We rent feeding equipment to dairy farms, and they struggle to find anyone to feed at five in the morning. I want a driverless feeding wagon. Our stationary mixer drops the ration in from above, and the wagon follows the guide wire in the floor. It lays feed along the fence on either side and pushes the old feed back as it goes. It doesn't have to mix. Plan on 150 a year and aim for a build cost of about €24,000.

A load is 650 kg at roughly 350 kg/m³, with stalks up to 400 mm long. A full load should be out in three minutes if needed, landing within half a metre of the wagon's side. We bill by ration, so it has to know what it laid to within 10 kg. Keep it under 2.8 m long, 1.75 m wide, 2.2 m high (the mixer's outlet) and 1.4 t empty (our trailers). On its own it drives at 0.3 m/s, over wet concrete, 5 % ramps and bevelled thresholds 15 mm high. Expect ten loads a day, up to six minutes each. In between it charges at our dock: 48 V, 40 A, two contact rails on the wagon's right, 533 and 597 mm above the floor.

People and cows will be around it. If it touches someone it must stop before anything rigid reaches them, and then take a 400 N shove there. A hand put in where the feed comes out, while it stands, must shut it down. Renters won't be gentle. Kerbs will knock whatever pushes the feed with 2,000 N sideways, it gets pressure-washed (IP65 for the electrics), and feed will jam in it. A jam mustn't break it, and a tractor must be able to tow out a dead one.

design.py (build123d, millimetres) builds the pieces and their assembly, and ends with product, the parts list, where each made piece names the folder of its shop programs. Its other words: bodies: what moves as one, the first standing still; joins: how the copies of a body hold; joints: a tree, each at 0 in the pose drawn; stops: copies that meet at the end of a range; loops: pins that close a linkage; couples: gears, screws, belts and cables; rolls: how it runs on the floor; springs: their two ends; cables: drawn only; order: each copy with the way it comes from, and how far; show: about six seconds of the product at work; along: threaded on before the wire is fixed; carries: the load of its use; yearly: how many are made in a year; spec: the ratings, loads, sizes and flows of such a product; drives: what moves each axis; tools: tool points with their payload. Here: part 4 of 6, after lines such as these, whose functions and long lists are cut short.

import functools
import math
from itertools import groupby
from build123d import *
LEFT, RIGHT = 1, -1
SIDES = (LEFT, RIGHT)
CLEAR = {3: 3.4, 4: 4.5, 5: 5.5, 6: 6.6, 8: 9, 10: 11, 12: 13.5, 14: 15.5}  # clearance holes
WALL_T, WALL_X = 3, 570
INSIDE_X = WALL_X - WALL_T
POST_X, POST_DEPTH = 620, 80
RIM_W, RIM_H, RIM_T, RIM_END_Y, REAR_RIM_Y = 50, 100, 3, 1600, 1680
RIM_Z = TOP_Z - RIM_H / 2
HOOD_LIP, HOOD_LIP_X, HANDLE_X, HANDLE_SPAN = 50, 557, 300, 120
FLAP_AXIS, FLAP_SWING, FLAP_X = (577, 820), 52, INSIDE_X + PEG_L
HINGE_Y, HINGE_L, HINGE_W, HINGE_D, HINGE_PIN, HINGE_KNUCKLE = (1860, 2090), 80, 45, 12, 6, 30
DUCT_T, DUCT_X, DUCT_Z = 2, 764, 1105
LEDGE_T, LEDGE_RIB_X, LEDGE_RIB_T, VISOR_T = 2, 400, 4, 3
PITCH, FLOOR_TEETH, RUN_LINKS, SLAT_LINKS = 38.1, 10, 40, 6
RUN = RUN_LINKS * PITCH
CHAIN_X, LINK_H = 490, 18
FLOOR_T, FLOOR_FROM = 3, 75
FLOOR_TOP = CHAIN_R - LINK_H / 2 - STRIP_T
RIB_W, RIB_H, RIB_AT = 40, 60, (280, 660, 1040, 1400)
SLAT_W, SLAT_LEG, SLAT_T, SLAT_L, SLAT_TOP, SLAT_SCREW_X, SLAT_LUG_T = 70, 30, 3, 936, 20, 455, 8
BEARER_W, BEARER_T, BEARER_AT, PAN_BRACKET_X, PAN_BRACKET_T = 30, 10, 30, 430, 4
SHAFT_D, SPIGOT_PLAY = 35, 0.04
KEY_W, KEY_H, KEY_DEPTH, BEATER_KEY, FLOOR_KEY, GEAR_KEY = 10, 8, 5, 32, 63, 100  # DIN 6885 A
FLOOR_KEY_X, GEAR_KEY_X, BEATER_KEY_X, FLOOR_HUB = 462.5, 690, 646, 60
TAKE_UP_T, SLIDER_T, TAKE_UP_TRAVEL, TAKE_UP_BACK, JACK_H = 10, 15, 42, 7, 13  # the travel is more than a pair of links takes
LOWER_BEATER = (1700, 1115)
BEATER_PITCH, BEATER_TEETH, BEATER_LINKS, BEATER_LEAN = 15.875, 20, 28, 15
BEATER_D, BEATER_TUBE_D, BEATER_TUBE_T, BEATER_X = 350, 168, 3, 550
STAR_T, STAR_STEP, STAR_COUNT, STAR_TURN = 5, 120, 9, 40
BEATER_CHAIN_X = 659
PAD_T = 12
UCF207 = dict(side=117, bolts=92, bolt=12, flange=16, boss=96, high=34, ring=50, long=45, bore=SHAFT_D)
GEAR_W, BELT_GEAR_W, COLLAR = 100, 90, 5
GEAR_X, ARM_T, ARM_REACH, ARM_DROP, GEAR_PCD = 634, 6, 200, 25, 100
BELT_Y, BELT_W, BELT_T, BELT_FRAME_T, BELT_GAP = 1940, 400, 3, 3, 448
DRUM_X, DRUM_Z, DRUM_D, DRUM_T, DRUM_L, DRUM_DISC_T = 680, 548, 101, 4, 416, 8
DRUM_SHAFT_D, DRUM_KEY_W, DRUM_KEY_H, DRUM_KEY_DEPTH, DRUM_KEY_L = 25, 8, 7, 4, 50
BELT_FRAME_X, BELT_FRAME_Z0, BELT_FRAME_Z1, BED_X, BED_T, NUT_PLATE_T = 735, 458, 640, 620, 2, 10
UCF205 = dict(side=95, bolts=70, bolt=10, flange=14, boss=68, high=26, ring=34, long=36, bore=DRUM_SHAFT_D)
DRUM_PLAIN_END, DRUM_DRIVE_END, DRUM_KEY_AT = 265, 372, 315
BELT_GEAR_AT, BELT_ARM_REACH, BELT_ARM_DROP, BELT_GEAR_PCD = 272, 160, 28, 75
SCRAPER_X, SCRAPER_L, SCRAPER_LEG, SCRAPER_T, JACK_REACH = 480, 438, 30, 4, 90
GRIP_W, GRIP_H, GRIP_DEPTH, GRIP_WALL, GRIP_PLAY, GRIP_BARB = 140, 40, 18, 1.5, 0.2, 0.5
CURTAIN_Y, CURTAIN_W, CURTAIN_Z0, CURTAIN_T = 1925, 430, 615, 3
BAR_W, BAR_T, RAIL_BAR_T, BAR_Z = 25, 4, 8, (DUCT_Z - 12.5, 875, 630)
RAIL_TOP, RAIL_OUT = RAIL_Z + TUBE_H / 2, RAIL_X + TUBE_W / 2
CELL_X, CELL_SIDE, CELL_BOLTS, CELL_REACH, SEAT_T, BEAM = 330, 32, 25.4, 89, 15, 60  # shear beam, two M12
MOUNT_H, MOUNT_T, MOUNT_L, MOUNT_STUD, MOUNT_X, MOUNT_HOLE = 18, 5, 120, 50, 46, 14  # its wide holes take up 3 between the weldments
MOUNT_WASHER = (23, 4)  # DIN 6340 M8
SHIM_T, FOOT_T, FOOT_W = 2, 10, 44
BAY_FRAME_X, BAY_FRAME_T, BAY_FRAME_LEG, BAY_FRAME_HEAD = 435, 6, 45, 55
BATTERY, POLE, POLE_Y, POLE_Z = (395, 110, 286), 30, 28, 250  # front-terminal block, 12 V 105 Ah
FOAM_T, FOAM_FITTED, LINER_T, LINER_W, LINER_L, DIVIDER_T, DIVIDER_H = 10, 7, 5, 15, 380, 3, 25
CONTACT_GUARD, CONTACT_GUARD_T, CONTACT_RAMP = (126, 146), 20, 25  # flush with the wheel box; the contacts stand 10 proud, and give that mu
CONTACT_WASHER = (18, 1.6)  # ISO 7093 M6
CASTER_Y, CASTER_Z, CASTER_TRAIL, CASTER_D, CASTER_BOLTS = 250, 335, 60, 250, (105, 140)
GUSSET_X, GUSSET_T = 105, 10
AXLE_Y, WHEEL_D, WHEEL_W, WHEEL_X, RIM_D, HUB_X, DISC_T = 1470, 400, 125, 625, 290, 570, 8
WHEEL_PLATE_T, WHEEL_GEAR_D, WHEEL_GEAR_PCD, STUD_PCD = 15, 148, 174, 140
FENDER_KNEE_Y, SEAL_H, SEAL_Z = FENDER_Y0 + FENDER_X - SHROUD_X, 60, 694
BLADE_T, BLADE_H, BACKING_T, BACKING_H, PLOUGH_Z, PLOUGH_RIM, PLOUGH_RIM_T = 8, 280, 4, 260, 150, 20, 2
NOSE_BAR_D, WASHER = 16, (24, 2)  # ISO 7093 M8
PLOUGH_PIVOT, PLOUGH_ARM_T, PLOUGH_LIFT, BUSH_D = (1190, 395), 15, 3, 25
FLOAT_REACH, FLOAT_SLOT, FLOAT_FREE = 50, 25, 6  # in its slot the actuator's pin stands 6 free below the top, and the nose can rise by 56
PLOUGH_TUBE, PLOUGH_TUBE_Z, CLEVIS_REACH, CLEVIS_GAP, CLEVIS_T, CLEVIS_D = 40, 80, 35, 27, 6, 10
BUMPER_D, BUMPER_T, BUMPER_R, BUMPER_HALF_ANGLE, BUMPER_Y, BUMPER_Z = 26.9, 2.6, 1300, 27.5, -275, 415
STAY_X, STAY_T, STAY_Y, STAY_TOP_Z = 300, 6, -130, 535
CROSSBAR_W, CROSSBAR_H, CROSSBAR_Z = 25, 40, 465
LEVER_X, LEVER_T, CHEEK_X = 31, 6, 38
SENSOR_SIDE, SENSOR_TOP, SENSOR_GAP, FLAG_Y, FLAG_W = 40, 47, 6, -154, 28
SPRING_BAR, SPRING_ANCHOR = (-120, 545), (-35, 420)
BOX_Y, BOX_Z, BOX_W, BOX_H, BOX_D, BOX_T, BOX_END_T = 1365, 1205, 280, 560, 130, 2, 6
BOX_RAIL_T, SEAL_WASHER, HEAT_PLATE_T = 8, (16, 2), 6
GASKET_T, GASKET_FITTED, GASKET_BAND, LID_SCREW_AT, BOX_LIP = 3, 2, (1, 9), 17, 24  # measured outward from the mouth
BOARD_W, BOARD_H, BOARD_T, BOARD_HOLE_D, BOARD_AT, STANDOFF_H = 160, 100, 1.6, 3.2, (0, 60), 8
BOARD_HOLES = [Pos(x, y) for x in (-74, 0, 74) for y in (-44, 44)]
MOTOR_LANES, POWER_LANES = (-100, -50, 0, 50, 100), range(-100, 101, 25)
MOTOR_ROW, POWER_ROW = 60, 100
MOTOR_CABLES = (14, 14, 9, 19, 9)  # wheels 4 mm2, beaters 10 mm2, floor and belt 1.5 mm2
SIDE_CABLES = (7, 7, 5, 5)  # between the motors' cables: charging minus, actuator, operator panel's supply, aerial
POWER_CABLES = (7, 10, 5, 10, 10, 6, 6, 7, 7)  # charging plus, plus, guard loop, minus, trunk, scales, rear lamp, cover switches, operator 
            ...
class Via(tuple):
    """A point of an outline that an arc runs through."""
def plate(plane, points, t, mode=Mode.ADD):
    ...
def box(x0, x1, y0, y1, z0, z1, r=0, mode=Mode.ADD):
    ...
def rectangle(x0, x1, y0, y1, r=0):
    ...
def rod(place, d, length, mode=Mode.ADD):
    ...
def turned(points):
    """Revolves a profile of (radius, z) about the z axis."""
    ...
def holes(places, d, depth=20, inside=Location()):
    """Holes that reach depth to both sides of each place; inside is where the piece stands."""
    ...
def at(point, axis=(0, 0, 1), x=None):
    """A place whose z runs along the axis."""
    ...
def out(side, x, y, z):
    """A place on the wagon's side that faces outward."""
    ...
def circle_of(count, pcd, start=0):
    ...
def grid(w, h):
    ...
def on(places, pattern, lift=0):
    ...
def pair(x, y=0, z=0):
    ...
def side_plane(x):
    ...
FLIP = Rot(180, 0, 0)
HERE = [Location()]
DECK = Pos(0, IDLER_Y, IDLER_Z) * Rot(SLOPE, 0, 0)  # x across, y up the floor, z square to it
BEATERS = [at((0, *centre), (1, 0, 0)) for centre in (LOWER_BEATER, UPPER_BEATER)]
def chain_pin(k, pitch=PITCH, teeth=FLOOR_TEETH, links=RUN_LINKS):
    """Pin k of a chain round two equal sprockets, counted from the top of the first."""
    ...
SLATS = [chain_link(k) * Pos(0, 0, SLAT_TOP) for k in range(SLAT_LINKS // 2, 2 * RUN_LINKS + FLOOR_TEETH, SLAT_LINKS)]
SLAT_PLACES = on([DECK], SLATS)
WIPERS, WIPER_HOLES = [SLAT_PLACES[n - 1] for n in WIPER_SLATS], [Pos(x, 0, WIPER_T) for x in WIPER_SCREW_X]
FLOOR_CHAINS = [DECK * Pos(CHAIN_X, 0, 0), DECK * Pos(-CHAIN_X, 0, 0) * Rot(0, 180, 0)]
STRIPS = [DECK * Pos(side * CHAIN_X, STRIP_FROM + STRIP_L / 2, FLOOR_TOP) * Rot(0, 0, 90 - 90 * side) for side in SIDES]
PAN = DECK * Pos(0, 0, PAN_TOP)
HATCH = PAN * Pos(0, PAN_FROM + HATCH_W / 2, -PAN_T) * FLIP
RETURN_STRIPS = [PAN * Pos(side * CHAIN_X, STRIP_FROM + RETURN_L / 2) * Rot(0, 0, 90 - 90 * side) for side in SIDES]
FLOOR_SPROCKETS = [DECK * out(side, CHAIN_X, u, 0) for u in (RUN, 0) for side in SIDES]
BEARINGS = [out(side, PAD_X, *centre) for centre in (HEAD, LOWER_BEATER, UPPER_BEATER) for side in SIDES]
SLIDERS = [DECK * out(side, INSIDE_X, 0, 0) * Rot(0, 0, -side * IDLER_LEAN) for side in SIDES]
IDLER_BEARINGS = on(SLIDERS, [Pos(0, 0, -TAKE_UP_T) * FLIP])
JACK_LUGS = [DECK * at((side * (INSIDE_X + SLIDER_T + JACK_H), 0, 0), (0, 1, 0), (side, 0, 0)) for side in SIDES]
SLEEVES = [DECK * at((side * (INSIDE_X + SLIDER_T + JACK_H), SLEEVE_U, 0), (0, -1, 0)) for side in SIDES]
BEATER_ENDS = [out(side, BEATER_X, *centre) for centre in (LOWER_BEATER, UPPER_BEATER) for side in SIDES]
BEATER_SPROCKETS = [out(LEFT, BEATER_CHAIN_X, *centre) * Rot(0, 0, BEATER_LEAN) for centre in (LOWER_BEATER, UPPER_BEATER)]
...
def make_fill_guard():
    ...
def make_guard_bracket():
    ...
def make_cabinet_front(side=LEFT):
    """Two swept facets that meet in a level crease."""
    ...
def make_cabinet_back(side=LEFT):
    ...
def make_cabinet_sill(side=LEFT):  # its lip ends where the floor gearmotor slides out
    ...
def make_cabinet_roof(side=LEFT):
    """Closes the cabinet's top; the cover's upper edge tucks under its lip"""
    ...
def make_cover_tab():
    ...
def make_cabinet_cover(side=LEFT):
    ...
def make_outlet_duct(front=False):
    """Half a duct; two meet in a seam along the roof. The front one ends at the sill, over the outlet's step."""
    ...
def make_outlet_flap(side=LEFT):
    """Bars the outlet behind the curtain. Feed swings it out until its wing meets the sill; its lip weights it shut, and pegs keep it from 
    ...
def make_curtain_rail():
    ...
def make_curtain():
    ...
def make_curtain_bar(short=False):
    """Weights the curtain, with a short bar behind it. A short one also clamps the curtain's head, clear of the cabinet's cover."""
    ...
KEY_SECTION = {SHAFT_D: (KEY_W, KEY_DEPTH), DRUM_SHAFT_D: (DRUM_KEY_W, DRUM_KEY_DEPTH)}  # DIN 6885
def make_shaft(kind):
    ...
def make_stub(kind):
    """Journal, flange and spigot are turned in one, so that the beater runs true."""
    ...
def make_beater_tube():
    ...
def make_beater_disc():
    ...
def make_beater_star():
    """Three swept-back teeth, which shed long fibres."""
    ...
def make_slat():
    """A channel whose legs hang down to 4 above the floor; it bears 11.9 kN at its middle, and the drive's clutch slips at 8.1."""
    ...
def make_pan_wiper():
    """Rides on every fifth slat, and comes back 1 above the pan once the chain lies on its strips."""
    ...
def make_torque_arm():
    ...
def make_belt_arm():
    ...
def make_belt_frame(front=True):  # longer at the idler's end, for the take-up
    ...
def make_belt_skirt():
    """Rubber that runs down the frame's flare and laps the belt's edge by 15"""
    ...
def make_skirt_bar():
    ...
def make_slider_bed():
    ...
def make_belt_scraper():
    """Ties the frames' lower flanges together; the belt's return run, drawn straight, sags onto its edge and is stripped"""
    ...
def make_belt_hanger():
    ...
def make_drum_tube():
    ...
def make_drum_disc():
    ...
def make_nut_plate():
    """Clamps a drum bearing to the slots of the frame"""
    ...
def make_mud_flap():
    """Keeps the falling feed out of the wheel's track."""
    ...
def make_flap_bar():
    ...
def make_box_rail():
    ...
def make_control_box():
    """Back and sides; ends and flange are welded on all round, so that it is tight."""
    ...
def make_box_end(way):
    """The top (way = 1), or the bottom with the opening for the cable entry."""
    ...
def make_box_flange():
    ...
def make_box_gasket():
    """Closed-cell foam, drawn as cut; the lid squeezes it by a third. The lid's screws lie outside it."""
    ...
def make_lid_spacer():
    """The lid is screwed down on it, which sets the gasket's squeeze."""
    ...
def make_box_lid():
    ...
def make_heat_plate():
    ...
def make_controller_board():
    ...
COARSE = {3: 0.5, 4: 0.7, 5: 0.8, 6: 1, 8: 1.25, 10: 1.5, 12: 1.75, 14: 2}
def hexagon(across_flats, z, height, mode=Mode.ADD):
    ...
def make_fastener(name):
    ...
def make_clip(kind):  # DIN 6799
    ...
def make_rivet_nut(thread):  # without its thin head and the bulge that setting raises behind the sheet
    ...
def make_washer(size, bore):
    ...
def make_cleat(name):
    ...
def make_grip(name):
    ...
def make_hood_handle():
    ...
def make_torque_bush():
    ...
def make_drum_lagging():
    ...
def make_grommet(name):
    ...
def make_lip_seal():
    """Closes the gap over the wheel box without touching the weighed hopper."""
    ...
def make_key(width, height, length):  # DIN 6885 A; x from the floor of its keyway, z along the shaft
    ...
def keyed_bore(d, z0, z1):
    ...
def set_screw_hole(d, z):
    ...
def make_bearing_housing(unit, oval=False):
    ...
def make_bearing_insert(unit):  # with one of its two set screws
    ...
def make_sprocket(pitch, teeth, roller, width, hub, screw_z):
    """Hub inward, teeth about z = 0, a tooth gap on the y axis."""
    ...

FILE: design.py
def roller_chain(pitch, teeth, links, roller, inner, height, leaf):
    """A closed chain in the y-z plane, its first sprocket at the origin."""
    count = 2 * links + teeth
    pins = [chain_pin(k, pitch, teeth, links) for k in range(count)]
    r, far = pins[0][1], links * pitch
    band = lambda reach: [(0, reach), (far, reach), Via((far + reach, 0)), (far, -reach), (0, -reach), Via((-reach, 0))]
    for x in (inner / 2, -inner / 2 - leaf):
        plate(side_plane(x), band(r + 0.35 * height), leaf)
        plate(side_plane(x), band(r - 0.35 * height), leaf, Mode.SUBTRACT)
    with BuildSketch(side_plane(inner / 2 + leaf), side_plane(-inner / 2 - 2 * leaf)) as outer_links:
        for a, b in zip(pins[1::2], pins[2::2] + pins[:1]):
            with Locations(((a[0] + b[0]) / 2, (a[1] + b[1]) / 2)):
                SlotCenterToCenter(pitch, height, rotation=math.degrees(math.atan2(b[1] - a[1], b[0] - a[0])))
    extrude(outer_links.sketch, amount=leaf, dir=(1, 0, 0))
    with Locations(*[across(*p) for p in pins]):
        Cylinder(roller / 2, inner)


LUG_HOLES = [s * Pos(SLAT_SCREW_X - CHAIN_X, 0, -SLAT_T) for s in SLATS]


def make_floor_chain():  # C2060 with a tapped attachment on every sixth link
    with BuildPart() as chain:
        roller_chain(PITCH, FLOOR_TEETH, RUN_LINKS, 11.9, 12.7, LINK_H, 2.4)
        with BuildSketch(*[Plane(s * Pos(0, 9, -SLAT_T) * Rot(90, 0, 0)) for s in SLATS]) as lugs:
            Polygon((-46, 0), (-46, -SLAT_LUG_T), (-14, -SLAT_LUG_T), (-14, -20), (-9, -20), (-9, 0), align=None)
        extrude(lugs.sketch, amount=18)
        holes(LUG_HOLES, 8, SLAT_LUG_T + 1)
    return chain.part


def make_beater_chain():  # 10B-1
    with BuildPart() as chain:
        roller_chain(BEATER_PITCH, BEATER_TEETH, BEATER_LINKS, 10.16, 9.65, 14.7, 1.6)
    return chain.part


def make_cross_belt():
    loop = lambda r: [(-DRUM_X, r), (DRUM_X, r), Via((DRUM_X + r, 0)), (DRUM_X, -r), (-DRUM_X, -r), Via((-DRUM_X - r, 0))]
    with BuildPart() as belt:
        plate(Plane.XZ.offset(-BELT_W / 2), loop(DRUM_D / 2 + BELT_T), BELT_W)
        plate(Plane.XZ.offset(-BELT_W / 2), loop(DRUM_D / 2), BELT_W, Mode.SUBTRACT)
    return belt.part


# Shaft-mounted worm gearmotors: half size, width, worm offset, motor diameter, motor length, hollow shaft, screw circle, screw
GEARMOTORS = {"floor": (80, GEAR_W, -75, 90, 270, 50, GEAR_PCD, 8), "beater": (80, GEAR_W, 75, 104, 300, 50, GEAR_PCD, 8),
    "belt": (55, BELT_GEAR_W, 50, 80, 190, 36, BELT_GEAR_PCD, 6)}


def make_gearmotor(kind):
    half, width, worm, motor, length, hollow, pcd, screw = GEARMOTORS[kind]
    low, high = sorted((math.copysign(half, -worm), worm * 1.7))
    axis = at((-half, worm, width / 2), (-1, 0, 0))
    with BuildPart() as gearmotor:
        box(-half, half, low, high, 0, width, 25)
        rod(axis * Pos(0, 0, -25), 0.8 * motor, 45)
        rod(axis * Pos(0, 0, 20), motor, length - 50)
        rod(axis * Pos(0, 0, length - 30), 0.85 * motor, 30)
        holes(HERE, hollow + 0.1, 200)
        holes(circle_of(4, pcd, 45), screw, 14)
    return gearmotor.part


def make_hollow_shaft(kind):
    width, hollow = GEARMOTORS[kind][1], GEARMOTORS[kind][5]
    with BuildPart() as shaft:
        rod(Pos(0, 0, -2), hollow, width + 2 * COLLAR + 2)
        keyed_bore(DRUM_SHAFT_D if kind == "belt" else SHAFT_D, -2, 200)
        set_screw_hole(6, width + COLLAR)
    return shaft.part


def make_wheel_gear():
    """Flange and bearing neck outside the wheel plate; planetary gear, motor, encoder and the brake with its release lever inside it."""
    r = WHEEL_GEAR_D / 2
    with BuildPart() as gear:
        turned([(0, -405), (50, -405), (55, -400), (55, -335), (65, -335), (65, -125), (r - 1, -125), (r, -124), (r, 0), (100, 0), (100, 18), (70, 18),
            (62, 82), (40.05, 82), (40.05, 10), (0, 10)])
        box(50, 72, -8, 8, -385, -345, 3)
        holes(circle_of(6, WHEEL_GEAR_PCD), 10, 18)
    return gear.part


HUB_REACH = HUB_X - RAIL_OUT - WHEEL_PLATE_T


def make_wheel_hub():  # five M14 studs on a 140 circle
    with BuildPart() as hub:
        turned([(0, 10.5 - HUB_REACH), (40, 10.5 - HUB_REACH), (40, 82.5 - HUB_REACH), (85, 82.5 - HUB_REACH), (85, 0), (46.9, 0), (46.9, 20),
            (40, 30), (0, 30)])
        for stud in circle_of(5, STUD_PCD):
            rod(stud, 14, 26)
    return hub.part


def make_wheel_rim():
    outer, inner, r = WHEEL_X - HUB_X, WHEEL_X - HUB_X - WHEEL_W, RIM_D / 2
    with BuildPart() as rim:
        turned([(47, 0), (r - 6, 0), (r - 6, inner), (r, inner), (r, outer), (r - 6, outer), (r - 12, DISC_T), (47, DISC_T)])
        holes(circle_of(5, STUD_PCD), CLEAR[14])
    return rim.part


def make_tyre():
    outer, inner = WHEEL_X - HUB_X, WHEEL_X - HUB_X - WHEEL_W
    with BuildPart() as tyre:
        turned([(RIM_D / 2, inner), (WHEEL_D / 2, inner, 22), (WHEEL_D / 2, outer, 22), (RIM_D / 2, outer)])
    return tyre.part


CASTER_AXLE = (0, CASTER_TRAIL, CASTER_D / 2 - CASTER_Z)


def make_caster_plate():
    with BuildPart() as caster_plate:
        box(-70, 70, -88, 88, -10, 0, 15)
        rod(Pos(0, 0, -24), 124, 14)
        rod(Pos(0, 0, -44), 80, 20)
        holes(grid(*CASTER_BOLTS), CLEAR[12], 12)
    return caster_plate.part


def make_caster_fork():
    _, y, z = CASTER_AXLE
    with BuildPart() as fork:
        rod(Pos(0, 0, -60), 124, 35.9)
        rod(Pos(0, 0, -44.5), 80.1, 30, Mode.SUBTRACT)
        plate(side_plane(-15), [(-55, -60), (55, -60), (y + 35, z), Via((y, z - 35)), (y - 35, z)], 30)
        holes([across(y, z)], 25.1)
    return fork.part


def make_caster_wheels():
    r = CASTER_D / 2
    half = [(0, 78), (20, 78), (20, 70), (40, 70), (45, 58), (r - 35, 58), (r - 30, 76), (r, 76, 10), (r, 16, 10), (12.5, 16)]
    with BuildPart() as wheels:
        turned(half + [(p[0], -p[1], *p[2:]) for p in half[::-1]])
    return wheels.part


def make_load_cell():
    half = CELL_SIDE / 2
    with BuildPart() as cell:
        box(-half, half, -29, CELL_REACH + 12, 0, CELL_SIDE)
        holes(CELL_HOLES + LOAD_POINT, 13, 40)
        holes([out(side, half, 55, half) for side in SIDES], 22, 6)
    return cell.part


def make_load_mount():
    """Its rubber takes up twist and side shift between hopper and cell; a steel cage round it keeps the hopper from lifting off."""
    with BuildPart() as mount:
        turned([(0, -MOUNT_STUD), (6, -MOUNT_STUD), (6, 0), (14, 0), (14, 3), (28, 3), (28, MOUNT_H), (0, MOUNT_H)])
        box(-MOUNT_L / 2, MOUNT_L / 2, -BEAM / 2, BEAM / 2, MOUNT_H - MOUNT_T, MOUNT_H, 10)
        holes(pair(MOUNT_X, 0, MOUNT_H), MOUNT_HOLE)
    return mount.part


def make_battery():
    """Both poles lie at the outer end, under insulating caps."""
    length, width, height = BATTERY
    with BuildPart() as battery:
        box(-length / 2, length / 2, -width / 2, width / 2, 0, height, 8)
        for y in (-POLE_Y, POLE_Y):
            plate(side_plane(length / 2), rectangle(y - POLE / 2, y + POLE / 2, POLE_Z - POLE / 2, POLE_Z + POLE / 2, 5), POLE)
    return battery.part


LIFT_L = LIFT_TOP[2] - LIFT_FOOT[2]


def actuator_eye(z0, z1):
    box(0.5 - CLEVIS_GAP / 2, CLEVIS_GAP / 2 - 0.5, -12, 12, z0, z1)
    holes([across(0, 0)], CLEVIS_D + 0.1)


def make_actuator_case():
    with BuildPart() as case:
        box(-30, 105, -28, 28, -75, -28, 20)
        rod(Pos(0, 0, 75 - LIFT_L), 44, LIFT_L - 140)
        rod(Pos(70, 0, -185), 54, 120)
        rod(Pos(0, 0, -LIFT_L), 22.1, LIFT_L - 80, Mode.SUBTRACT)
        actuator_eye(-28, 12)
    return case.part


def make_actuator_rod():
    with BuildPart() as piston:
        rod(Pos(0, 0, 15), 22, LIFT_L - 145)
        actuator_eye(-12, 15)
    return piston.part


def make_tube_plug():
    with BuildPart() as plug:
        turned([(0, -10), (BUMPER_D / 2 - BUMPER_T - 0.3, -10), (BUMPER_D / 2 - BUMPER_T, 0), (BUMPER_D / 2, 0), (BUMPER_D / 2, 4, 2), (0, 4)])
    return plug.part


def make_stop_box():
    with BuildPart() as stop_box:
        box(-34, 34, -34, 34, 0, 48, 8)
        chamfer(stop_box.edges().group_by(Axis.Z)[-1], 3)
        holes(STOP_HOLES, CLEAR[4], 60)
        holes(on(STOP_HOLES, HERE, STOP_FLOOR + 30), 9, 30)
        holes([Pos(0, 0, 48)], BUTTON_HOLE, 12)
    return stop_box.part


def make_stop_button():
    with BuildPart() as button:
        turned([(0, 40), (11.1, 40), (11.1, 48), (14, 48), (14, 62), (20, 64), (20, 72), Via((11, 77)), (0, 78)])
    return button.part


def make_lamp_base():
    with BuildPart() as base:
        turned([(0, 0), (24, 0), (29, 20), (29, 48), (26, 48), (26, 20), (22, LAMP_FLOOR), (0, LAMP_FLOOR)])
        holes(LAMP_HOLES, CLEAR[4], 9)
    return base.part


def make_lamp_lens():
    with BuildPart() as lens:
        turned([(0, 48), (28, 48), (26, 68), Via((17, 82)), (0, 87)])
    return lens.part


def make_scanner_body():
    with BuildPart() as body:
        box(-42, 42, -32, 32, 0, 36, 8)
        holes(pair(35), 3, 7)
    return body.part


def make_scanner_window():
    with BuildPart() as window:
        turned([(0, 0), (27, 0), (27, -8), (22, -50, 3), (0, -50)])
    return window.part


def make_bumper_sensor():
    with BuildPart() as sensor:
        box(-SENSOR_SIDE / 2, SENSOR_SIDE / 2, -CROSSBAR_H / 2, SENSOR_TOP, 0, SENSOR_SIDE, 3)
        holes(pair(14), CLEAR[4], 50)
    return sensor.part


def make_unit(name):
    (w, h, depth), screw, _ = UNITS[name]
    with BuildPart() as unit:
        box(-w / 2, w / 2, -h / 2, h / 2, 0, depth, 4)
        chamfer(unit.edges().group_by(Axis.Z)[-1], 2)
        box(-12, 12, -h / 2 - EAR, h / 2 + EAR, 0, EAR_T, 3)
        holes([Pos(0, way * (h + EAR) / 2) for way in (-1, 1)], CLEAR[screw], EAR_T + 1)
        if name in NECKS:
            rod(FLIP, *NECKS[name])
        if name == "Charging contact":  # a ramp at each end
            for way in (-1, 1):
                run = (depth - CONTACT_GUARD_T) / tan(CONTACT_RAMP)
                plate(side_plane(-w / 2), [(way * h / 2, CONTACT_GUARD_T), (way * h / 2, depth), (way * (h / 2 - run), depth)], w, Mode.SUBTRACT)
        if name == "Isolator":
            box(-7, 7, -28, 28, depth, depth + 22, 4)
            holes([across(18, depth + 12)], 8)
        if name == "Operator panel":
            box(-48, 48, -60, 10, depth - 1, depth, 2, Mode.SUBTRACT)
            holes(BUTTONS, BUTTON_HOLE, 12)
            holes(on(BUTTONS, HERE, -8), 29, 4)
    return unit.part


def make_push_button():
    """Its ring nut holds it from behind the panel's front."""
    with BuildPart() as button:
        turned([(0, -10), (14, -10), (14, -4), (11.1, -4), (11.1, 0), (14.5, 0), (14.5, 9, 2), (11, 9), (11, 8), (0, 8)])
    return button.part


HINGE_T, LEAF_T = 12, 10


def make_hinge_body():
    """The half on the wall, with the pin; the front hinge has the safety contacts inside it."""
    back, half = WALL_X - FLAP_AXIS[0], HINGE_L / 2
    with BuildPart() as body:
        rod(at((-half, 0, 0), (1, 0, 0)), HINGE_D, HINGE_L)
        box(-half, half, 0, HINGE_W, back, back + HINGE_T)
        box(-HINGE_KNUCKLE / 2 - 0.1, HINGE_KNUCKLE / 2 + 0.1, -HINGE_D, HINGE_D / 2 + 1, back, HINGE_D, mode=Mode.SUBTRACT)
        rod(at((-half, 0, 0), (1, 0, 0)), HINGE_PIN, HINGE_L)
        holes(HINGE_HOLES, 6)
    return body.part


def make_hinge_leaf():
    face, half = FLAP_X - FLAP_AXIS[0], HINGE_L / 2
    with BuildPart() as leaf:
        rod(at((-HINGE_KNUCKLE / 2, 0, 0), (1, 0, 0)), HINGE_D, HINGE_KNUCKLE)
        box(-HINGE_KNUCKLE / 2, HINGE_KNUCKLE / 2, -HINGE_D, 0, face - LEAF_T, face)
        box(-half, half, -HINGE_W, -HINGE_D + 2, face - LEAF_T, face, 3)
        holes([across(0, 0)], HINGE_PIN + 0.1, half)
        holes(LEAF_HOLES, 6)
    return leaf.part


def make_switch_tag():
    with BuildPart() as tag:
        box(-15, 15, -15, 15, 0, 4, 4)
    return tag.part


def make_cable_entry():
    row = (POWER_ROW - MOTOR_ROW) / 2
    with BuildPart() as entry:
        box(-128, 128, -40, 40, 0, 6, 8)
        for lanes, y, cables in ((MOTOR_LANES, -row, MOTOR_CABLES), (POWER_LANES[1::2], -row, SIDE_CABLES), (POWER_LANES, row, POWER_CABLES)):
            for x, d in zip(lanes, cables):
                holes([Pos(x, y)], d)
        holes(ENTRY_HOLES, CLEAR[4])
    return entry.part


def make_standoff():
    with BuildPart() as standoff:
        hexagon(5.5, 0, STANDOFF_H)
        rod(Pos(0, 0, -5), 3, 5)
        holes([Pos(0, 0, STANDOFF_H)], 3, 6)
    return standoff.part


# ---------------------------------------------------------------- assembly
def set_at(places, piece):
    return [place * piece for place in places]


def fastened(name):
    return set_at(spots(name), make_fastener(FASTENERS[name][0]))


def mounted(name):
    return set_at(UNITS[name][2], make_unit(name))


def riveted(name):
    return set_at(RIVET_NUTS[name][1], make_rivet_nut(RIVET_NUTS[name][0]))


def lined(name):
    return set_at(GROMMETS[name][3], make_grommet(name))


def bonded(name):
    return [place * make_cleat(name) for place, _ in CLEATS[name][3]]


HEAD_SHAFT, IDLER_SHAFT = DECK * across(RUN, 0), DECK * across(0, 0)
key_at = lambda shaft, z, d=SHAFT_D: shaft * Pos(d / 2 - KEY_SECTION[d][1], 0, z)
FLOOR_KEYS = [key_at(shaft, side * FLOOR_KEY_X) for shaft in (HEAD_SHAFT, IDLER_SHAFT) for side in SIDES]
BEATER_KEYS = [key_at(end, BEATER_KEY_X - BEATER_X) for end in BEATER_ENDS[::2]]
GEAR_KEYS = [key_at(HEAD_SHAFT, -GEAR_KEY_X), key_at(BEATER_ENDS[1], GEAR_KEY_X - BEATER_X)]
STARS = on(BEATERS, [Pos(0, 0, (k - STAR_COUNT // 2) * STAR_STEP) * Rot(0, 0, k * STAR_TURN) for k in range(STAR_COUNT)])
CLEVIS_X = (CLEVIS_GAP + CLEVIS_T) / 2
CLEVIS_LUGS, FLOAT_LUGS = ([at((side * CLEVIS_X, LIFT_Y, z), (1, 0, 0), way) for side in SIDES]
    for z, way in ((LIFT_TOP[2], (0, 1, 0)), (LIFT_FOOT[2] + FLOAT_FREE, (0, 0, 1))))
SKIDS = [*pair(PLOUGH_ARM_X + PLOUGH_ARM_T / 2, PLOUGH_ARM_FRONT), Pos(0, NOSE_BAR_Y + NOSE_BAR_D / 2, 0)]
STRUTS = [out(side, PLOUGH_ARM_X + PLOUGH_ARM_T + STRUT_L / 2, LIFT_Y, PLOUGH_TUBE_Z) for side in SIDES]
clip_on = lambda pins, kind: [p * Pos(0, 0, -PINS[kind][1] - PIN_FLOAT - PINS[kind][4] - 0.02) for p in pins]
PEGS = HOOD_PEGS + COVER_PEGS + FLAP_PEGS
BOX_RAILS = [BOX * Pos(0, way * (BOX_H / 2 - 25), -SEAL_WASHER[1]) for way in (-1, 1)]
BEAM_GUSSETS = [Pos(side * INSIDE_X, y, z + BEAM / 2) * Rot(0, 0, 90 - 90 * side) for y, z in BEAMS for side in SIDES]

if __name__ == "__main__":
    assembly = Compound(children=[
        *set_at(RAILS, make_tube("rail")),  # Rail
        FRONT_MEMBER * make_tube("cross_member"),  # Front member-1
        REAR_MEMBER * make_tube("cross_member"),  # Rear member-1
        TOP_MEMBER * make_top_member(),  # Top member-1
        Location() * make_nose(),  # Nose-1
        *set_at(pair(GUSSET_X), make_caster_gusset()),  # Caster gusset
        CASTER * make_caster_seat(),  # Caster seat-1
        *set_at(pair(RAIL_OUT + WHEEL_PLATE_T / 2), make_wheel_plate()),  # Wheel plate
        Location() * make_battery_tray(),  # Battery tray-1
        *set_at(pair(BAY_FRAME_X), make_bay_frame()),  # Bay frame
        *set_at(BAY_ENDS, make_battery_case()),  # Battery case
        BAY_ENDS[0] * make_battery_stop(),  # Battery stop-1
        *set_at(BAY_ENDS, make_battery_divider()),  # Battery divider
        *set_at(on(CLAMPS, pair(CLAMP_REACH)), make_clamp_lug()),  # Clamp lug
        *set_at(pair(RAIL_OUT + WHEEL_PLATE_T / 2), make_plough_guide()),  # Plough guide
        *set_at(RESTS, make_plough_rest()),  # Plough rest
        CHARGE_ARM * make_tube("charge_arm"),  # Charge arm-1
        Location() * make_charge_bracket(),  # Charge bracket-1
        CHARGE_FACE * make_contact_guard(),  # Contact guard-1
        *set_at(on([CHARGE_FACE], CONTACT_GUARD_HOLES), make_washer(CONTACT_WASHER, 6.4)),  # Contact guard washer
        *set_at(DOOR_BRACKETS, make_door_bracket()),  # Door bracket
        *set_at(SHROUD_BRACKETS, make_shroud_bracket()),  # Shroud bracket
        *set_at(FENDER_BRACKETS, make_fender_bracket()),  # Fender bracket
        *set_at(TROUGHS, make_cable_trough()),  # Cable trough
        *set_at(CELLS, make_cell_seat()),  # Cell seat
        *set_at(CLEVIS_LUGS, make_clevis_lug()),  # Clevis lug
        *set_at(AXLES, make_wheel_gear()),  # Wheel gearmotor
        *set_at(HUBS, make_wheel_hub()),  # Wheel hub
        *set_at(HUBS, make_wheel_rim()),  # Wheel rim
        *set_at(HUBS, make_tyre()),  # Tyre
        CASTER * make_caster_plate(),  # Caster plate-1
        CASTER * make_caster_fork(),  # Caster fork-1
        CASTER * at(CASTER_AXLE, (1, 0, 0)) * make_caster_wheels(),  # Caster wheels-1
        *set_at(BATTERIES, make_battery()),  # Battery
        *set_at(CLAMPS, make_battery_clamp()),  # Battery clamp
        *set_at(CLAMPS, make_battery_pad()),  # Battery pad
        *set_at(LINERS, make_battery_liner()),  # Battery liner
        *set_at(CELLS, make_load_cell()),  # Load cell
        *set_at(MOUNTS, make_load_mount()),  # Load mount
        *set_at(on(MOUNTS, HERE, MOUNT_H), make_cell_shim()),  # Cell shim
        *set_at(under("Mount screw", MOUNT_WASHER[1]), make_washer(MOUNT_WASHER, 8.4)),  # Mount washer
        Location() * make_antenna_bracket(),  # Antenna bracket-1
        Location() * make_side_shroud(LEFT),  # Left shroud-1
        Location() * make_side_shroud(RIGHT),  # Right shroud-1
        *set_at([Pos(0, 0, SEAL_Z) * Rot(0, turn, 0) for turn in (0, 180)], make_lip_seal()),  # Lip seal
        Location() * make_side_door(LEFT),  # Left door-1
        Location() * make_side_door(RIGHT),  # Right door-1
        *set_at(GRIPS["Door grip"][1], make_grip("Door grip")),  # Door grip

        *set_at(PLOUGH_HALVES, make_plough_blade()),  # Plough blade
        *set_at(on(PLOUGH_HALVES, BLADE_HOLES), make_washer(WASHER, 8.4)),  # Blade washer
        *set_at(PLOUGH_HALVES, make_plough_backing()),  # Plough backing
        *set_at(on(PLOUGH_HALVES, HERE, (BACKING_H + PLOUGH_RIM) / 2), make_plough_rim()),  # Plough rim
        Pos(0, NOSE_BAR_Y, PLOUGH_Z - BACKING_H / 2) * make_nose_bar(),  # Nose bar-1
        *set_at(pair(PLOUGH_ARM_X + PLOUGH_ARM_T / 2), make_plough_arm()),  # Plough arm
        *set_at(SKIDS, make_plough_skid()),  # Plough skid
        across(LIFT_Y, PLOUGH_TUBE_Z) * make_tube("plough_tube"),  # Plough tube-1
        *set_at(STRUTS, make_tube("plough_strut")),  # Plough strut
        *set_at(FLOAT_LUGS, make_float_lug()),  # Float lug
        *set_at(PLOUGH_PIVOTS, make_pivot_bush()),  # Pivot bush
        *set_at(PLOUGH_PIVOTS, make_washer(PIVOT_SHIM, BUSH_D + 0.1)),  # Pivot shim
        Pos(LIFT_TOP) * make_actuator_case(),  # Actuator case-1
        Pos(LIFT_FOOT) * make_actuator_rod(),  # Actuator rod-1
        *set_at(CLEVIS_PINS, make_pin("clevis")),  # Clevis pin
        *set_at(clip_on(CLEVIS_PINS, "clevis"), make_clip("clevis")),  # Clevis clip

        *set_at(STAY_FEET, make_stay_foot()),  # Stay foot

        *set_at(pair(STAY_X), make_stay()),  # Stay
        CROSSBAR * make_crossbar(),  # Crossbar-1
        *set_at(pair(CHEEK_X), make_bumper_cheek()),  # Bumper cheek
        *set_at(pair(LEVER_X), make_bumper_lever()),  # Bumper lever
        BUMPER * make_bumper_tube(),  # Bumper tube-1
        *set_at(BUMPER_ENDS, make_tube_plug()),  # Tube plug
        across(*SPRING_BAR) * make_spring_bar(),  # Spring bar-1
        Pos(0, FLAG_Y, FLAG_Z) * make_sensor_flag(),  # Sensor flag-1
        SPRING * make_bumper_spring(),  # Bumper spring-1
        *set_at(BUMPER_PINS, make_pin("bumper")),  # Bumper pin
        *set_at(clip_on(BUMPER_PINS, "bumper"), make_clip("bumper")),  # Bumper clip
        BUMPER_SENSOR * make_bumper_sensor(),  # Bumper sensor-1

        *set_at(pair(WALL_X - WALL_T / 2), make_side_wall()),  # Side wall
        Location() * make_front_wall(),  # Front wall-1
        Location() * make_top_beam(),  # Top beam-1
        Location() * make_post_front(LEFT),  # Left post front-1
        Location() * make_post_front(RIGHT),  # Right post front-1
        *set_at(pair(WALL_X + POST_W / 2), make_post_back()),  # Post back
        Pos(POST_X - WALL_T / 2, 0, 0) * make_post_cheek(LEFT),  # Left post cheek-1
        Pos(WALL_T / 2 - POST_X, 0, 0) * make_post_cheek(RIGHT),  # Right post cheek-1
        *set_at(SIDE_RIMS, make_tube("side_rim")),  # Side rim
        REAR_RIM * make_tube("rear_rim"),  # Rear rim-1
        *set_at(SIDE_BOARDS, make_side_board()),  # Side board
        *set_at(GUARDS, make_end_board()),  # End board
        Location() * make_deflector(),  # Deflector-1
        *set_at([at((side * (WALL_X + RIM_W / 2), RIM_END_Y, RIM_Z), (0, 1, 0)) for side in SIDES], make_rim_cap()),  # Rim cap
        DECK * Pos(0, 0, FLOOR_TOP) * make_floor(),  # Floor-1
        *set_at([DECK * across(u, FLOOR_TOP - FLOOR_T - RIB_H / 2) for u in RIB_AT], make_tube("floor_rib")),  # Floor rib
        *set_at([across(*p) for p in BEAMS], make_tube("weigh_beam")),  # Weigh beam
        *set_at(on(MOUNTS, HERE, MOUNT_H + SHIM_T), make_weigh_foot()),  # Weigh foot
        *set_at(on(PAN_SEATS, pair(PAN_BRACKET_X)), make_pan_bracket()),  # Pan bracket
        *set_at(BEAM_GUSSETS, make_beam_gusset()),  # Beam gusset
        Pos(WALL_X + PAD_T / 2, 0, 0) * make_bearing_pad(LEFT),  # Left bearing pad-1
        Pos(-WALL_X - PAD_T / 2, 0, 0) * make_bearing_pad(RIGHT),  # Right bearing pad-1
        *set_at(on([DECK], pair(INSIDE_X - TAKE_UP_T / 2)), make_take_up_plate()),  # Take-up plate
        *set_at(SLEEVES, make_take_up_sleeve()),  # Take-up sleeve
        *set_at(TORQUE_POSTS, make_post("torque")),  # Torque post
        *set_at(PEGS, make_peg()),  # Peg
        *set_at(pair(HOOD_RAIL_X), make_hood_rail()),  # Hood rail
        *set_at(pair(LEDGE_RIB_X), make_ledge_rib()),  # Ledge rib
        *set_at(LAMPS, make_lamp_shelf()),  # Lamp shelf
        Location() * make_cabinet_front(LEFT),  # Left cabinet front-1
        Location() * make_cabinet_front(RIGHT),  # Right cabinet front-1
        Location() * make_cabinet_back(LEFT),  # Left cabinet back-1
        Location() * make_cabinet_back(RIGHT),  # Right cabinet back-1
        Location() * make_cabinet_sill(LEFT),  # Left sill-1
        Location() * make_cabinet_sill(RIGHT),  # Right sill-1
        Location() * make_cabinet_roof(LEFT),  # Left cabinet roof-1
        Location() * make_cabinet_roof(RIGHT),  # Right cabinet roof-1
        *set_at(COVER_TABS, make_cover_tab()),  # Cover tab
        *set_at(DUCTS[:2], make_outlet_duct(front=True)),  # Duct front
        *set_at(DUCTS[2:], make_outlet_duct()),  # Outlet duct
        *set_at(CURTAIN_BARS[:2], make_curtain_rail()),  # Curtain rail
        *set_at(BOX_RAILS, make_box_rail()),  # Box rail

        *set_at(STRIPS, make_wear_strip()),  # Wear strip
        HEAD_SHAFT * make_shaft("head"),  # Head shaft-1
        IDLER_SHAFT * make_shaft("idler"),  # Idler shaft-1
        *set_at(FLOOR_SPROCKETS, make_sprocket(PITCH, FLOOR_TEETH, 11.9, 11, FLOOR_HUB, -26)),  # Floor sprocket
        *set_at(FLOOR_CHAINS, make_floor_chain()),  # Floor chain
        *set_at([place * FLIP for place in SLAT_PLACES], make_slat()),  # Slat
        *set_at(WIPERS, make_pan_wiper()),  # Pan wiper
        PAN * make_belly_pan(),  # Belly pan-1
        HATCH * make_pan_hatch(),  # Pan hatch-1
        *set_at(BEARERS, make_pan_bearer()),  # Pan bearer
        *set_at(RETURN_STRIPS, make_return_strip()),  # Return strip
        APRON * make_apron(),  # Apron-1
        APRON * make_apron_bar(),  # Apron bar-1
        *set_at(BEARINGS, make_bearing_housing(UCF207)),  # Bearing housing
        *set_at(BEARINGS, make_bearing_insert(UCF207)),  # Bearing insert
        *set_at(IDLER_BEARINGS, make_bearing_housing(UCF207, oval=True)),  # Idler housing
        *set_at(IDLER_BEARINGS, make_bearing_insert(UCF207)),  # Idler insert
        *set_at(SLIDERS, make_slider()),  # Slider
        *set_at(on(IDLER_BEARINGS, HERE, UCF207["flange"]), make_idler_nut_plate()),  # Idler nut plate
        *set_at(JACK_LUGS + BELT_LUGS, make_jack_lug()),  # Jack lug
        *set_at(FLOOR_KEYS, make_key(KEY_W, KEY_H, FLOOR_KEY)),  # Floor key
        *set_at(BEATER_KEYS, make_key(KEY_W, KEY_H, BEATER_KEY)),  # Beater key
        *set_at(GEAR_KEYS, make_key(KEY_W, KEY_H, GEAR_KEY)),  # Gear key
        GEARS[0] * make_gearmotor("floor"),  # Floor gearmotor-1
        GEAR_OUTPUTS[0] * make_hollow_shaft("floor"),  # Floor gear output-1
        *set_at(ARMS, make_torque_arm()),  # Torque arm
        *set_at([*TORQUE_POSTS, BELT_POST], make_torque_bush()),  # Torque bush

        *set_at(BEATERS, make_beater_tube()),  # Beater tube
        *set_at(STARS, make_beater_star()),  # Beater star
        *set_at(BEATER_ENDS, make_beater_disc()),  # Beater disc
        BEATER_ENDS[1] * make_stub("drive"),  # Drive stub-1
        *set_at(BEATER_ENDS[:1] + BEATER_ENDS[2:], make_stub("chain")),  # Chain stub
        *set_at(BEATER_SPROCKETS, make_sprocket(BEATER_PITCH, BEATER_TEETH, 10.16, 9, 30, -19)),  # Beater sprocket
        Pos(BEATER_CHAIN_X, *LOWER_BEATER) * Rot(90 + BEATER_LEAN, 0, 0) * make_beater_chain(),  # Beater chain-1
        GEARS[1] * make_gearmotor("beater"),  # Beater gearmotor-1
        GEAR_OUTPUTS[1] * make_hollow_shaft("beater"),  # Beater gear output-1

        BELT_FRAMES[0] * make_belt_frame(True),  # Front belt frame-1
        BELT_FRAMES[1] * make_belt_frame(False),  # Rear belt frame-1
        BELT_FRAMES[0] * make_slider_bed(),  # Slider bed-1
        *set_at([Pos(side * SCRAPER_X, BELT_Y, BELT_FRAME_Z0 + BELT_FRAME_T) * Rot(0, 0, side * 90) for side in SIDES], make_belt_scraper()),  # Belt scraper
        *set_at(HANGERS, make_belt_hanger()),  # Belt hanger
        BELT_POST * make_post("belt"),  # Belt post-1
        *set_at(DRUMS, make_drum_tube()),  # Drum tube
        *set_at(DRUMS, make_drum_lagging()),  # Drum lagging
        *set_at(on(DRUMS, [Pos(0, 0, way * (DRUM_L / 2 - 10)) for way in (1, -1)]), make_drum_disc()),  # Drum disc
        DRUMS[0] * make_shaft("drive_drum"),  # Drive drum shaft-1
        DRUMS[1] * make_shaft("idler_drum"),  # Idler drum shaft-1
        *set_at(DRUM_BEARINGS, make_bearing_housing(UCF205)),  # Drum housing
        *set_at(DRUM_BEARINGS, make_bearing_insert(UCF205)),  # Drum insert
        *set_at(DRUM_BEARINGS, make_nut_plate()),  # Nut plate
        Pos(0, BELT_Y, DRUM_Z) * make_cross_belt(),  # Cross belt-1
        *set_at(SKIRTS, make_belt_skirt()),  # Belt skirt
        *set_at(SKIRTS, make_skirt_bar()),  # Skirt bar
        key_at(DRUMS[0], DRUM_KEY_AT, DRUM_SHAFT_D) * make_key(DRUM_KEY_W, DRUM_KEY_H, DRUM_KEY_L),  # Drum key-1
        BELT_GEAR * make_gearmotor("belt"),  # Belt gearmotor-1
        BELT_GEAR * make_hollow_shaft("belt"),  # Belt gear output-1
        BELT_GEAR * Pos(0, 0, -ARM_T) * make_belt_arm(),  # Belt arm-1
        *set_at([p * Pos(0, 0, MUD_FLAP_T / 2) * Rot(0, 90 - 90 * side, 0) for p, side in zip(MUD_FLAPS, SIDES)], make_mud_flap()),  # Mud flap
        *set_at(on(MUD_FLAPS, HERE, MUD_FLAP_T), make_flap_bar()),  # Flap bar
        Location() * make_outlet_flap(LEFT),  # Left outlet flap-1
        Location() * make_outlet_flap(RIGHT),  # Right outlet flap-1
        *set_at(HINGES[:2], make_hinge_body()),  # Hinge switch
        *set_at(HINGES[:2], make_hinge_leaf()),  # Switch leaf
        *set_at(HINGES[2:], make_hinge_body()),  # Hinge body
        *set_at(HINGES[2:], make_hinge_leaf()),  # Hinge leaf

        Location() * make_ledge(),  # Ledge-1
        Location() * make_hood(),  # Hood-1
        *set_at(HANDLES, make_hood_handle()),  # Hood handle
        Location() * make_cabinet_cover(LEFT),  # Left cover-1
        Location() * make_cabinet_cover(RIGHT),  # Right cover-1
        *set_at(GRIPS["Cover grip"][1], make_grip("Cover grip")),  # Cover grip
        *set_at(TAGS, make_switch_tag()),  # Switch tag
        *set_at(pair(DUCT_X + RAIL_BAR_T + CURTAIN_T / 2), make_curtain()),  # Curtain
        *set_at(CURTAIN_BARS[2:], make_curtain_bar()),  # Curtain bar
        *set_at(on(CURTAIN_BARS[2:], HERE, -CURTAIN_T - BAR_T) + CURTAIN_BARS[:2], make_curtain_bar(short=True)),  # Weight bar
        *set_at(on(GUARDS, [GUARD_SHEET]), make_fill_guard()),  # Fill guard
        *set_at(GUARD_BRACKETS, make_guard_bracket()),  # Guard bracket
        Location() * make_visor(),  # Visor-1
        SCANNER * make_scanner_body(),  # Scanner body-1
        SCANNER * make_scanner_window(),  # Scanner window-1
        *set_at(STOPS, make_stop_box()),  # Stop box
        *set_at(STOPS, make_stop_button()),  # Stop button
        *set_at(LAMPS, make_lamp_base()),  # Lamp base
        *set_at(LAMPS, make_lamp_lens()),  # Lamp lens

        BOX * make_control_box(),  # Control box-1
        BOX * make_box_end(1),  # Box top-1
        BOX * make_box_end(-1),  # Box bottom-1
        BOX * Pos(0, 0, BOX_D - BOX_END_T) * make_box_flange(),  # Box flange-1
        *set_at(on([BOX], BOX_HOLES, -SEAL_WASHER[1]), make_washer(SEAL_WASHER, 6.2)),  # Sealing washer
        PANEL * make_heat_plate(),  # Heat plate-1
        BOX * Pos(0, 0, BOX_D) * make_box_gasket(),  # Box gasket-1
        BOX * Pos(0, 0, BOX_D) * make_lid_spacer(),  # Lid spacer-1
        BOX * Pos(0, 0, BOX_D + GASKET_FITTED) * make_box_lid(),  # Box lid-1
        ENTRY * make_cable_entry(),  # Cable entry-1
        BOARD * make_controller_board(),  # Controller board-1
        *set_at(on([BOARD], BOARD_HOLES, -STANDOFF_H), make_standoff()),  # Standoff
        *mounted("Motor drive"),  # Motor drive
        *mounted("Precharge"),  # Precharge
        *mounted("Contactor"),  # Contactor
        *mounted("Charge diode"),  # Charge diode
        *mounted("Converter"),  # Converter
        *mounted("Safety relay"),  # Safety relay
        *mounted("Radio"),  # Radio
        *mounted("Fuse block"),  # Fuse block
        *mounted("Front junction"),  # Front junction
        *mounted("Scale junction"),  # Scale junction
        *mounted("Guide antenna"),  # Guide antenna
        *mounted("Tag reader"),  # Tag reader
        *mounted("Main fuse"),  # Main fuse
        *mounted("Isolator"),  # Isolator
        *mounted("Radio aerial"),  # Radio aerial
        *mounted("Operator panel"),  # Operator panel
        UNITS["Operator panel"][2][0] * BUTTONS[0] * make_push_button(),  # Reset button-1
        UNITS["Operator panel"][2][0] * BUTTONS[1] * make_push_button(),  # Start button-1
        UNITS["Operator panel"][2][0] * BUTTONS[2] * make_push_button(),  # Release button-1
        *mounted("Charging contact"),  # Charging contact
        *mounted("Cover switch"),  # Cover switch
        *mounted("Chain tensioner"),  # Chain tensioner
        *lined("Tray grommet"),  # Tray grommet
        *lined("Sill grommet"),  # Sill grommet
        *lined("Beater grommet"),  # Beater grommet
        *lined("Roof grommet"),  # Roof grommet
        *lined("Take-up grommet"),  # Take-up grommet
        *lined("Nose grommet"),  # Nose grommet
        *lined("Cabinet grommet"),  # Cabinet grommet
        *lined("Duct grommet"),  # Duct grommet
        *lined("Ledge grommet"),  # Ledge grommet
        *bonded("Beam cleat"),  # Beam cleat
        *bonded("Cable cleat"),  # Cable cleat
        *bonded("Cable clip"),  # Cable clip

        *riveted("Shroud nut"),  # Shroud nut
        *riveted("Door nut"),  # Door nut
        *riveted("Power nut"),  # Power nut
        *riveted("Hatch nut"),  # Hatch nut
        *riveted("Hood nut"),  # Hood nut
        *riveted("Ledge nut"),  # Ledge nut
        *riveted("Guard nut"),  # Guard nut
        *riveted("Apron nut"),  # Apron nut
        *riveted("Cover nut"),  # Cover nut
        *riveted("Visor nut"),  # Visor nut
        *riveted("Stop nut"),  # Stop nut
        *riveted("Back nut"),  # Back nut
        *fastened("Caster bolt"),  # Caster bolt
        *fastened("Wheel gear screw"),  # Wheel gear screw
        *fastened("Wheel nut"),  # Wheel nut
        *fastened("Cell bolt"),  # Cell bolt
        *fastened("Mount nut"),  # Mount nut
        *fastened("Mount screw"),  # Mount screw
        *fastened("Battery bolt"),  # Battery bolt
        *fastened("Contact guard screw"),  # Contact guard screw
        *fastened("Pivot bolt"),  # Pivot bolt
        *fastened("Rest bolt"),  # Rest bolt
        *fastened("Blade screw"),  # Blade screw
        *fastened("Stay bolt"),  # Stay bolt
        *fastened("Shroud screw"),  # Shroud screw
        *fastened("Door screw"),  # Door screw
        *fastened("Sensor screw"),  # Sensor screw
        *fastened("Antenna bolt"),  # Antenna bolt
        *fastened("Strip screw"),  # Strip screw
        *fastened("Return screw"),  # Return screw
        *fastened("Pan bolt"),  # Pan bolt
        *fastened("Hatch screw"),  # Hatch screw
        *fastened("Slat screw"),  # Slat screw
        *fastened("Wiper screw"),  # Wiper screw
        *fastened("Apron screw"),  # Apron screw
        *fastened("Bearing bolt"),  # Bearing bolt
        *fastened("Idler bolt"),  # Idler bolt
        *fastened("Take-up screw"),  # Take-up screw
        *fastened("Stub screw"),  # Stub screw
        *fastened("Arm screw"),  # Arm screw
        *fastened("Torque bolt"),  # Torque bolt
        *fastened("Belt arm screw"),  # Belt arm screw
        *fastened("Drum bolt"),  # Drum bolt
        *fastened("Jack screw"),  # Jack screw
        *fastened("Hanger bolt"),  # Hanger bolt
        *fastened("Skirt screw"),  # Skirt screw
        *fastened("Flap screw"),  # Flap screw
        *fastened("Hinge screw"),  # Hinge screw
        *fastened("Leaf screw"),  # Leaf screw
        *fastened("Set screw"),  # Set screw
        *fastened("Hub screw"),  # Hub screw
        *fastened("Hood screw"),  # Hood screw
        *fastened("Handle screw"),  # Handle screw
        *fastened("Ledge screw"),  # Ledge screw
        *fastened("Guard screw"),  # Guard screw
        *fastened("Guard foot screw"),  # Guard foot screw
        *fastened("Curtain screw"),  # Curtain screw
        *fastened("Weight screw"),  # Weight screw
        *fastened("Cover screw"),  # Cover screw
        *fastened("Tab screw"),  # Tab screw
        *fastened("Visor screw"),  # Visor screw
        *fastened("Scanner screw"),  # Scanner screw
        *fastened("Stop screw"),  # Stop screw
        *fastened("Lamp screw"),  # Lamp screw
        *fastened("Box screw"),  # Box screw
        *fastened("Lid screw"),  # Lid screw
        *fastened("Entry screw"),  # Entry screw
        *fastened("Board screw"),  # Board screw
        *fastened("Panel screw"),  # Panel screw
        *fastened("Unit screw"),  # Unit screw
        *fastened("Power screw"),  # Power screw
        *fastened("Back screw"),  # Back screw
        *fastened("Switch screw"),  # Switch screw
        *fastened("Tensioner screw"),  # Tensioner screw
        *fastened("Blade nut"),  # Blade nut
        *fastened("Stay nut"),  # Stay nut
        *fastened("Strip nut"),  # Strip nut
        *fastened("Return nut"),  # Return nut
        *fastened("Wiper nut"),  # Wiper nut
        *fastened("Skirt nut"),  # Skirt nut
        *fastened("Flap nut"),  # Flap nut
        *fastened("Weight nut"),  # Weight nut
    ])


# ---------------------------------------------------------------- product
def copies(name, *numbers):
    return [f"{name}-{n}" for n in numbers]


def every(name, count):
    return copies(name, *range(1, count + 1))


def made(name, material, finish, **more):
    return {name: {"folder": name.lower().replace(" ", "_").replace("-", "_"), "material": material, "finish": finish, **more}}


def all_made(material, finish, names):
    return {name: piece for name in names.split(", ") for piece in made(name, material, finish).values()}


def bought(what, finish, material, grams, threads=()):
    return {"bought": what, "finish": finish, "material": material, "grams": grams, **({"threads": list(threads)} if threads else {})}


def threads(places, d, length, male=False):
    """Threads that run from each place along its z."""
    return [{"male": male, "d": d, "pitch": COARSE[d], "from": list(p.position), "to": list((p * Pos(0, 0, length)).position)} for p in places]


set_thread = lambda d, z, bore, outside: threads([at((0, bore / 2, z), (0, 1, 0))], d, (outside - bore) / 2)
insert_thread = lambda unit: set_thread(6, (unit["high"] + unit["long"]) / 2, unit["bore"], unit["ring"])
gear_threads = lambda kind: threads(circle_of(4, GEARMOTORS[kind][6], 45), GEARMOTORS[kind][7], 14)
BLUE, GREY, PALE, BRIGHT = "#1747a8 paint", "#4a4d52 paint", "#a4a8ae paint", "zinc steel"
S235, S355, STAINLESS, DC01 = "mild steel S235", "structural steel S355", "stainless steel 304", "steel DC01"
WHEEL_GEAR = "wheel motor with planetary gear 100:1, brushless 48 V 750 W 2400 rpm, taper roller output, 5 N m spring brake with hand release, encoder, IP65"
FLOOR_GEAR = "motor with two-stage worm gear 1500:1, brushless 48 V 250 W 3000 rpm, Hall sensors, slip clutch set to 500 N m, hollow shaft 35, IP65"
BEATER_GEAR = "motor with helical bevel gear 15:1, brushless 48 V 2 kW 3000 rpm, pulse sensor, hollow shaft 35, IP65"
BELT_GEAR_NAME = "motor with worm gear 16:1, brushless 48 V 400 W 3000 rpm, Hall sensors, hollow shaft 25, IP65"
WHEEL, CASTER_NAME = "solid rubber wheel 400 x 125, five holes on 140", "twin-wheel swivel castor 250, polyurethane, 1500 kg"
OVAL_BEARING = "oval flange ball bearing unit, bore 35, two M12 on 130, sealed"
ACTUATOR = "linear actuator 24 V 2 kN, stroke 40, self-locking lead screw, ball eyes, end switches, CAN, IP65"
STOP, LAMP, LASER = "emergency stop box, two NC contacts, IP66", "amber LED signal lamp with sounder 24 V 3 W, IP65", "safety laser scanner 24 V 4 W, IP65"
OPERATOR_PANEL = "operator panel 24 V 5 W with touch screen, lit reset and start buttons, hold-to-run release button, CAN, IP66"
HINGE_SWITCH, HINGE = "stainless safety hinge switch 80 x 90, two NC contacts that open at 4 degrees, IP67", "stainless hinge 80 x 90, companion to the safety hinge switch"

PIECES = {
    **all_made(S355, GREY, "Rail, Front member, Rear member, Top member, Caster gusset, Caster seat, Wheel plate, Cell seat, Clevis lug, Float lug, Plough arm, Plough guide, "
                           "Plough rest, Plough skid, Charge arm"),
    **all_made(S235, GREY, "Nose, Battery tray, Bay frame, Battery case, Battery stop, Battery divider, Clamp lug, Battery clamp, Door bracket, Shroud bracket, "
                           "Fender bracket, Charge bracket, Cable trough, Left shroud, Right shroud, Left door, Right door"),
    **all_made(S235, GREY, "Plough backing, Plough rim, Nose bar, Plough tube, Plough strut"),
    **all_made(S355, PALE, "Stay foot, Stay, Crossbar, Bumper cheek, Bumper lever, Bumper tube"),
    **all_made(S235, PALE, "Spring bar, Sensor flag"),
    **all_made(STAINLESS, BLUE, "Side wall, Front wall, Top beam, Left post front, Right post front, Post back, Left post cheek, Right post cheek, Side rim, Rear rim, Side board, End board, Deflector, Rim cap, Lamp shelf, Hood rail, Ledge rib, "
                                "Floor rib, Weigh beam, Weigh foot, Beam gusset, Pan bracket, Take-up plate, Take-up sleeve, Left bearing pad, Right bearing pad, Torque post, Peg, Box rail, Curtain rail, "
                                "Left cabinet front, Right cabinet front, Left cabinet back, Right cabinet back, Left cabinet roof, Right cabinet roof, Left sill, Right sill, Cover tab, Duct front, Outlet duct"),
    **made("Floor", STAINLESS, "stainless steel"),  # masked when the hopper is coated
    **all_made(STAINLESS, "stainless steel", "Belt scraper, Apron bar, Slider, Idler nut plate, Jack lug, Antenna bracket, Front belt frame, Rear belt frame, Slider bed, Belt hanger, Belt post, Nut plate, Flap bar, "
                                             "Hood, Left cover, Right cover, Curtain bar, Weight bar, Guard bracket, Visor, Belly pan, Pan bearer, Skirt bar, Cell shim, "
                                             "Left outlet flap, Right outlet flap"),
    **made("Pan hatch", STAINLESS, GREY),
    **made("Slat", S355, BRIGHT),  # hot-dip galvanised
    **all_made(S235, GREY, "Beater tube, Beater star, Beater disc, Torque arm, Belt arm"),
    **all_made(S235, BRIGHT, "Drum tube, Drum disc"),
    **all_made(S355, BRIGHT, "Drive stub, Chain stub, Drive drum shaft, Idler drum shaft"),
    **all_made("steel C45", BRIGHT, "Head shaft, Idler shaft, Clevis pin, Bumper pin"),
    **all_made(DC01, "light grey paint", "Control box, Box lid, Lid spacer"),
    **all_made(S235, "light grey paint", "Box top, Box bottom, Box flange"),
    **made("Ledge", S235, BLUE),
    **made("Fill guard", S355, "#4b3f3e paint"),
    **all_made("PP", "#1c1c1e plastic", "Plough blade, Contact guard"),
    **all_made("HDPE", "white plastic", "Wear strip, Return strip, Pan wiper"),
    **made("Pivot bush", "phosphor bronze", "phosphor bronze"),
    **made("Bumper spring", STAINLESS, "stainless steel"),
    **made("Curtain", "rubber EPDM", "#c9c6cf plastic"),
    **all_made("rubber", "black rubber", "Mud flap, Apron, Belt skirt"),
    **all_made("foam", "black rubber", "Box gasket, Battery pad"),
    **made("Heat plate", "aluminium 5052-H32", "aluminium"),
    **made("Controller board", "FR4", "green plastic"),
    "Wheel gearmotor": bought(WHEEL_GEAR, "black paint", "steel", 26000, threads(circle_of(6, WHEEL_GEAR_PCD), 10, 18)),
    "Wheel hub": bought(WHEEL_GEAR, "blackened steel", "steel", 7000, threads(circle_of(5, STUD_PCD), 14, 26, male=True)),
    "Wheel rim": bought(WHEEL, "#9c1c16 paint", "steel", 9500),
    "Tyre": bought(WHEEL, "black rubber", "rubber", 8500),
    "Caster plate": bought(CASTER_NAME, BRIGHT, "steel", 4000),
    "Caster fork": bought(CASTER_NAME, BRIGHT, "steel", 6500),
    "Caster wheels": bought(CASTER_NAME, "#3a3532 plastic", "steel", 14000),
    "Battery": bought("sealed lead battery 12 V 105 Ah, front terminals with insulating caps", "dark grey plastic", "ABS", 33000),
    "Load cell": bought("shear beam load cell 1000 kg, IP68", "stainless steel", "stainless steel", 950),
    "Load mount": bought("captive rubber load cell mount 1000 kg, M12 stud, with overload and lift-off stops", "stainless steel", "stainless steel", 420,
        threads([Pos(0, 0, 4 - CELL_SIDE)], 12, CELL_SIDE - MOUNT_STUD - 4, male=True)),
    "Actuator case": bought(ACTUATOR, "black plastic", "aluminium", 2100),
    "Actuator rod": bought(ACTUATOR, "stainless steel", "stainless steel", 500),
    "Contact guard washer": bought("large washer ISO 7093 M6", BRIGHT, "steel", 3),
    "Blade washer": bought("large washer ISO 7093 M8", BRIGHT, "steel", 6),
    "Pivot shim": bought("pack of shim rings DIN 988 25 x 35, picked to leave 1 of play", "steel", "steel", 18),
    "Mount washer": bought("hardened heavy washer DIN 6340 M8", BRIGHT, "steel", 11),
    "Battery liner": bought(f"self-adhesive foam tape {LINER_W} x {LINER_T}", "black rubber", "foam", 4),
    "Lip seal": bought("self-adhesive rubber lip seal 60 x 2", "black rubber", "rubber EPDM", 70),
    **{name: bought(f"rubber cable grommet, hole {hole}, sheet {t}", "black rubber", "rubber", round(hole * (t + 5) / 60))
        for name, (hole, t, _, _) in GROMMETS.items()},

    **{name: bought(f"flush rivet nut M{d}", BRIGHT, "steel", round(d * d / 12, 1), threads(HERE, d, -RIVET_NUT[d][1])) for name, (d, _) in RIVET_NUTS.items()},
    **{name: bought(f"bonded cable holder, eye {span + 2 * r:.0f} x {2 * r:.0f}", "black plastic", "PA6", 3 + span // 5)
        for name, (span, _, r, _) in CLEATS.items()},
    **{name: bought(f"snap-in pocket grip {GRIP_W} x {GRIP_H}, for sheet {t}", "black plastic", "PA6", 20) for name, (t, _) in GRIPS.items()},
    "Hood handle": bought(f"bow handle {HANDLE_SPAN}, two M6", "aluminium", "aluminium", 140, threads(HANDLE_HOLES, 6, 12)),
    "Torque bush": bought("elastic bush 12 x 25 x 14, polyurethane between steel sleeves", BRIGHT, "steel", 25),
    "Drum lagging": bought("rubber drum lagging strip, 3 thick, to be wound on and bonded", "black rubber", "rubber", 440),
    "Sealing washer": bought("bonded sealing washer M6, 16 x 2", "stainless steel", "stainless steel", 2),
    "Clevis clip": {"bought": "DIN6799 8"},
    "Bumper clip": {"bought": "DIN6799 10"},
    "Tube plug": bought("ribbed tube plug 26.9", "grey plastic", "LDPE", 5),
    "Bumper sensor": bought("inductive safety sensor 40 x 40, 24 V, range 8, IP65", "yellow plastic", "PBT", 150),
    "Floor sprocket": bought("sprocket C2060, 10 teeth, bore 35 with keyway", BRIGHT, "steel", 1600, set_thread(8, -26, SHAFT_D, 60)),
    "Beater sprocket": bought("sprocket 10B-1, 20 teeth, bore 35 with keyway", "blackened steel", "steel", 850, set_thread(8, -19, SHAFT_D, 60)),
    "Floor chain": bought("roller chain C2060, 90 links, with slat attachments", BRIGHT, "steel", 6000, threads(LUG_HOLES, 8, -SLAT_LUG_T)),
    "Beater chain": bought("roller chain 10B-1, 76 links", "blackened steel", "steel", 1150),
    "Cross belt": bought("rubber conveyor belt 400 x 3, laced", "black rubber", "rubber", 4300),
    "Bearing housing": bought("flange ball bearing unit UCF207, sealed", "black paint", "cast iron", 1150),
    "Bearing insert": bought("flange ball bearing unit UCF207, sealed", "steel", "steel", 330, insert_thread(UCF207)),
    "Idler housing": bought(OVAL_BEARING, "black paint", "cast iron", 850),
    "Idler insert": bought(OVAL_BEARING, "steel", "steel", 330, insert_thread(UCF207)),
    "Drum housing": bought("flange ball bearing unit UCF205, sealed", "black paint", "cast iron", 690),
    "Drum insert": bought("flange ball bearing unit UCF205, sealed", "steel", "steel", 110, insert_thread(UCF205)),
    "Floor key": bought("parallel key DIN 6885 A 10 x 8 x 63", "steel", "steel", 38),
    "Beater key": bought("parallel key DIN 6885 A 10 x 8 x 32", "steel", "steel", 19),
    "Gear key": bought("parallel key DIN 6885 A 10 x 8 x 100", "steel", "steel", 61),
    "Drum key": bought("parallel key DIN 6885 A 8 x 7 x 50", "steel", "steel", 21),
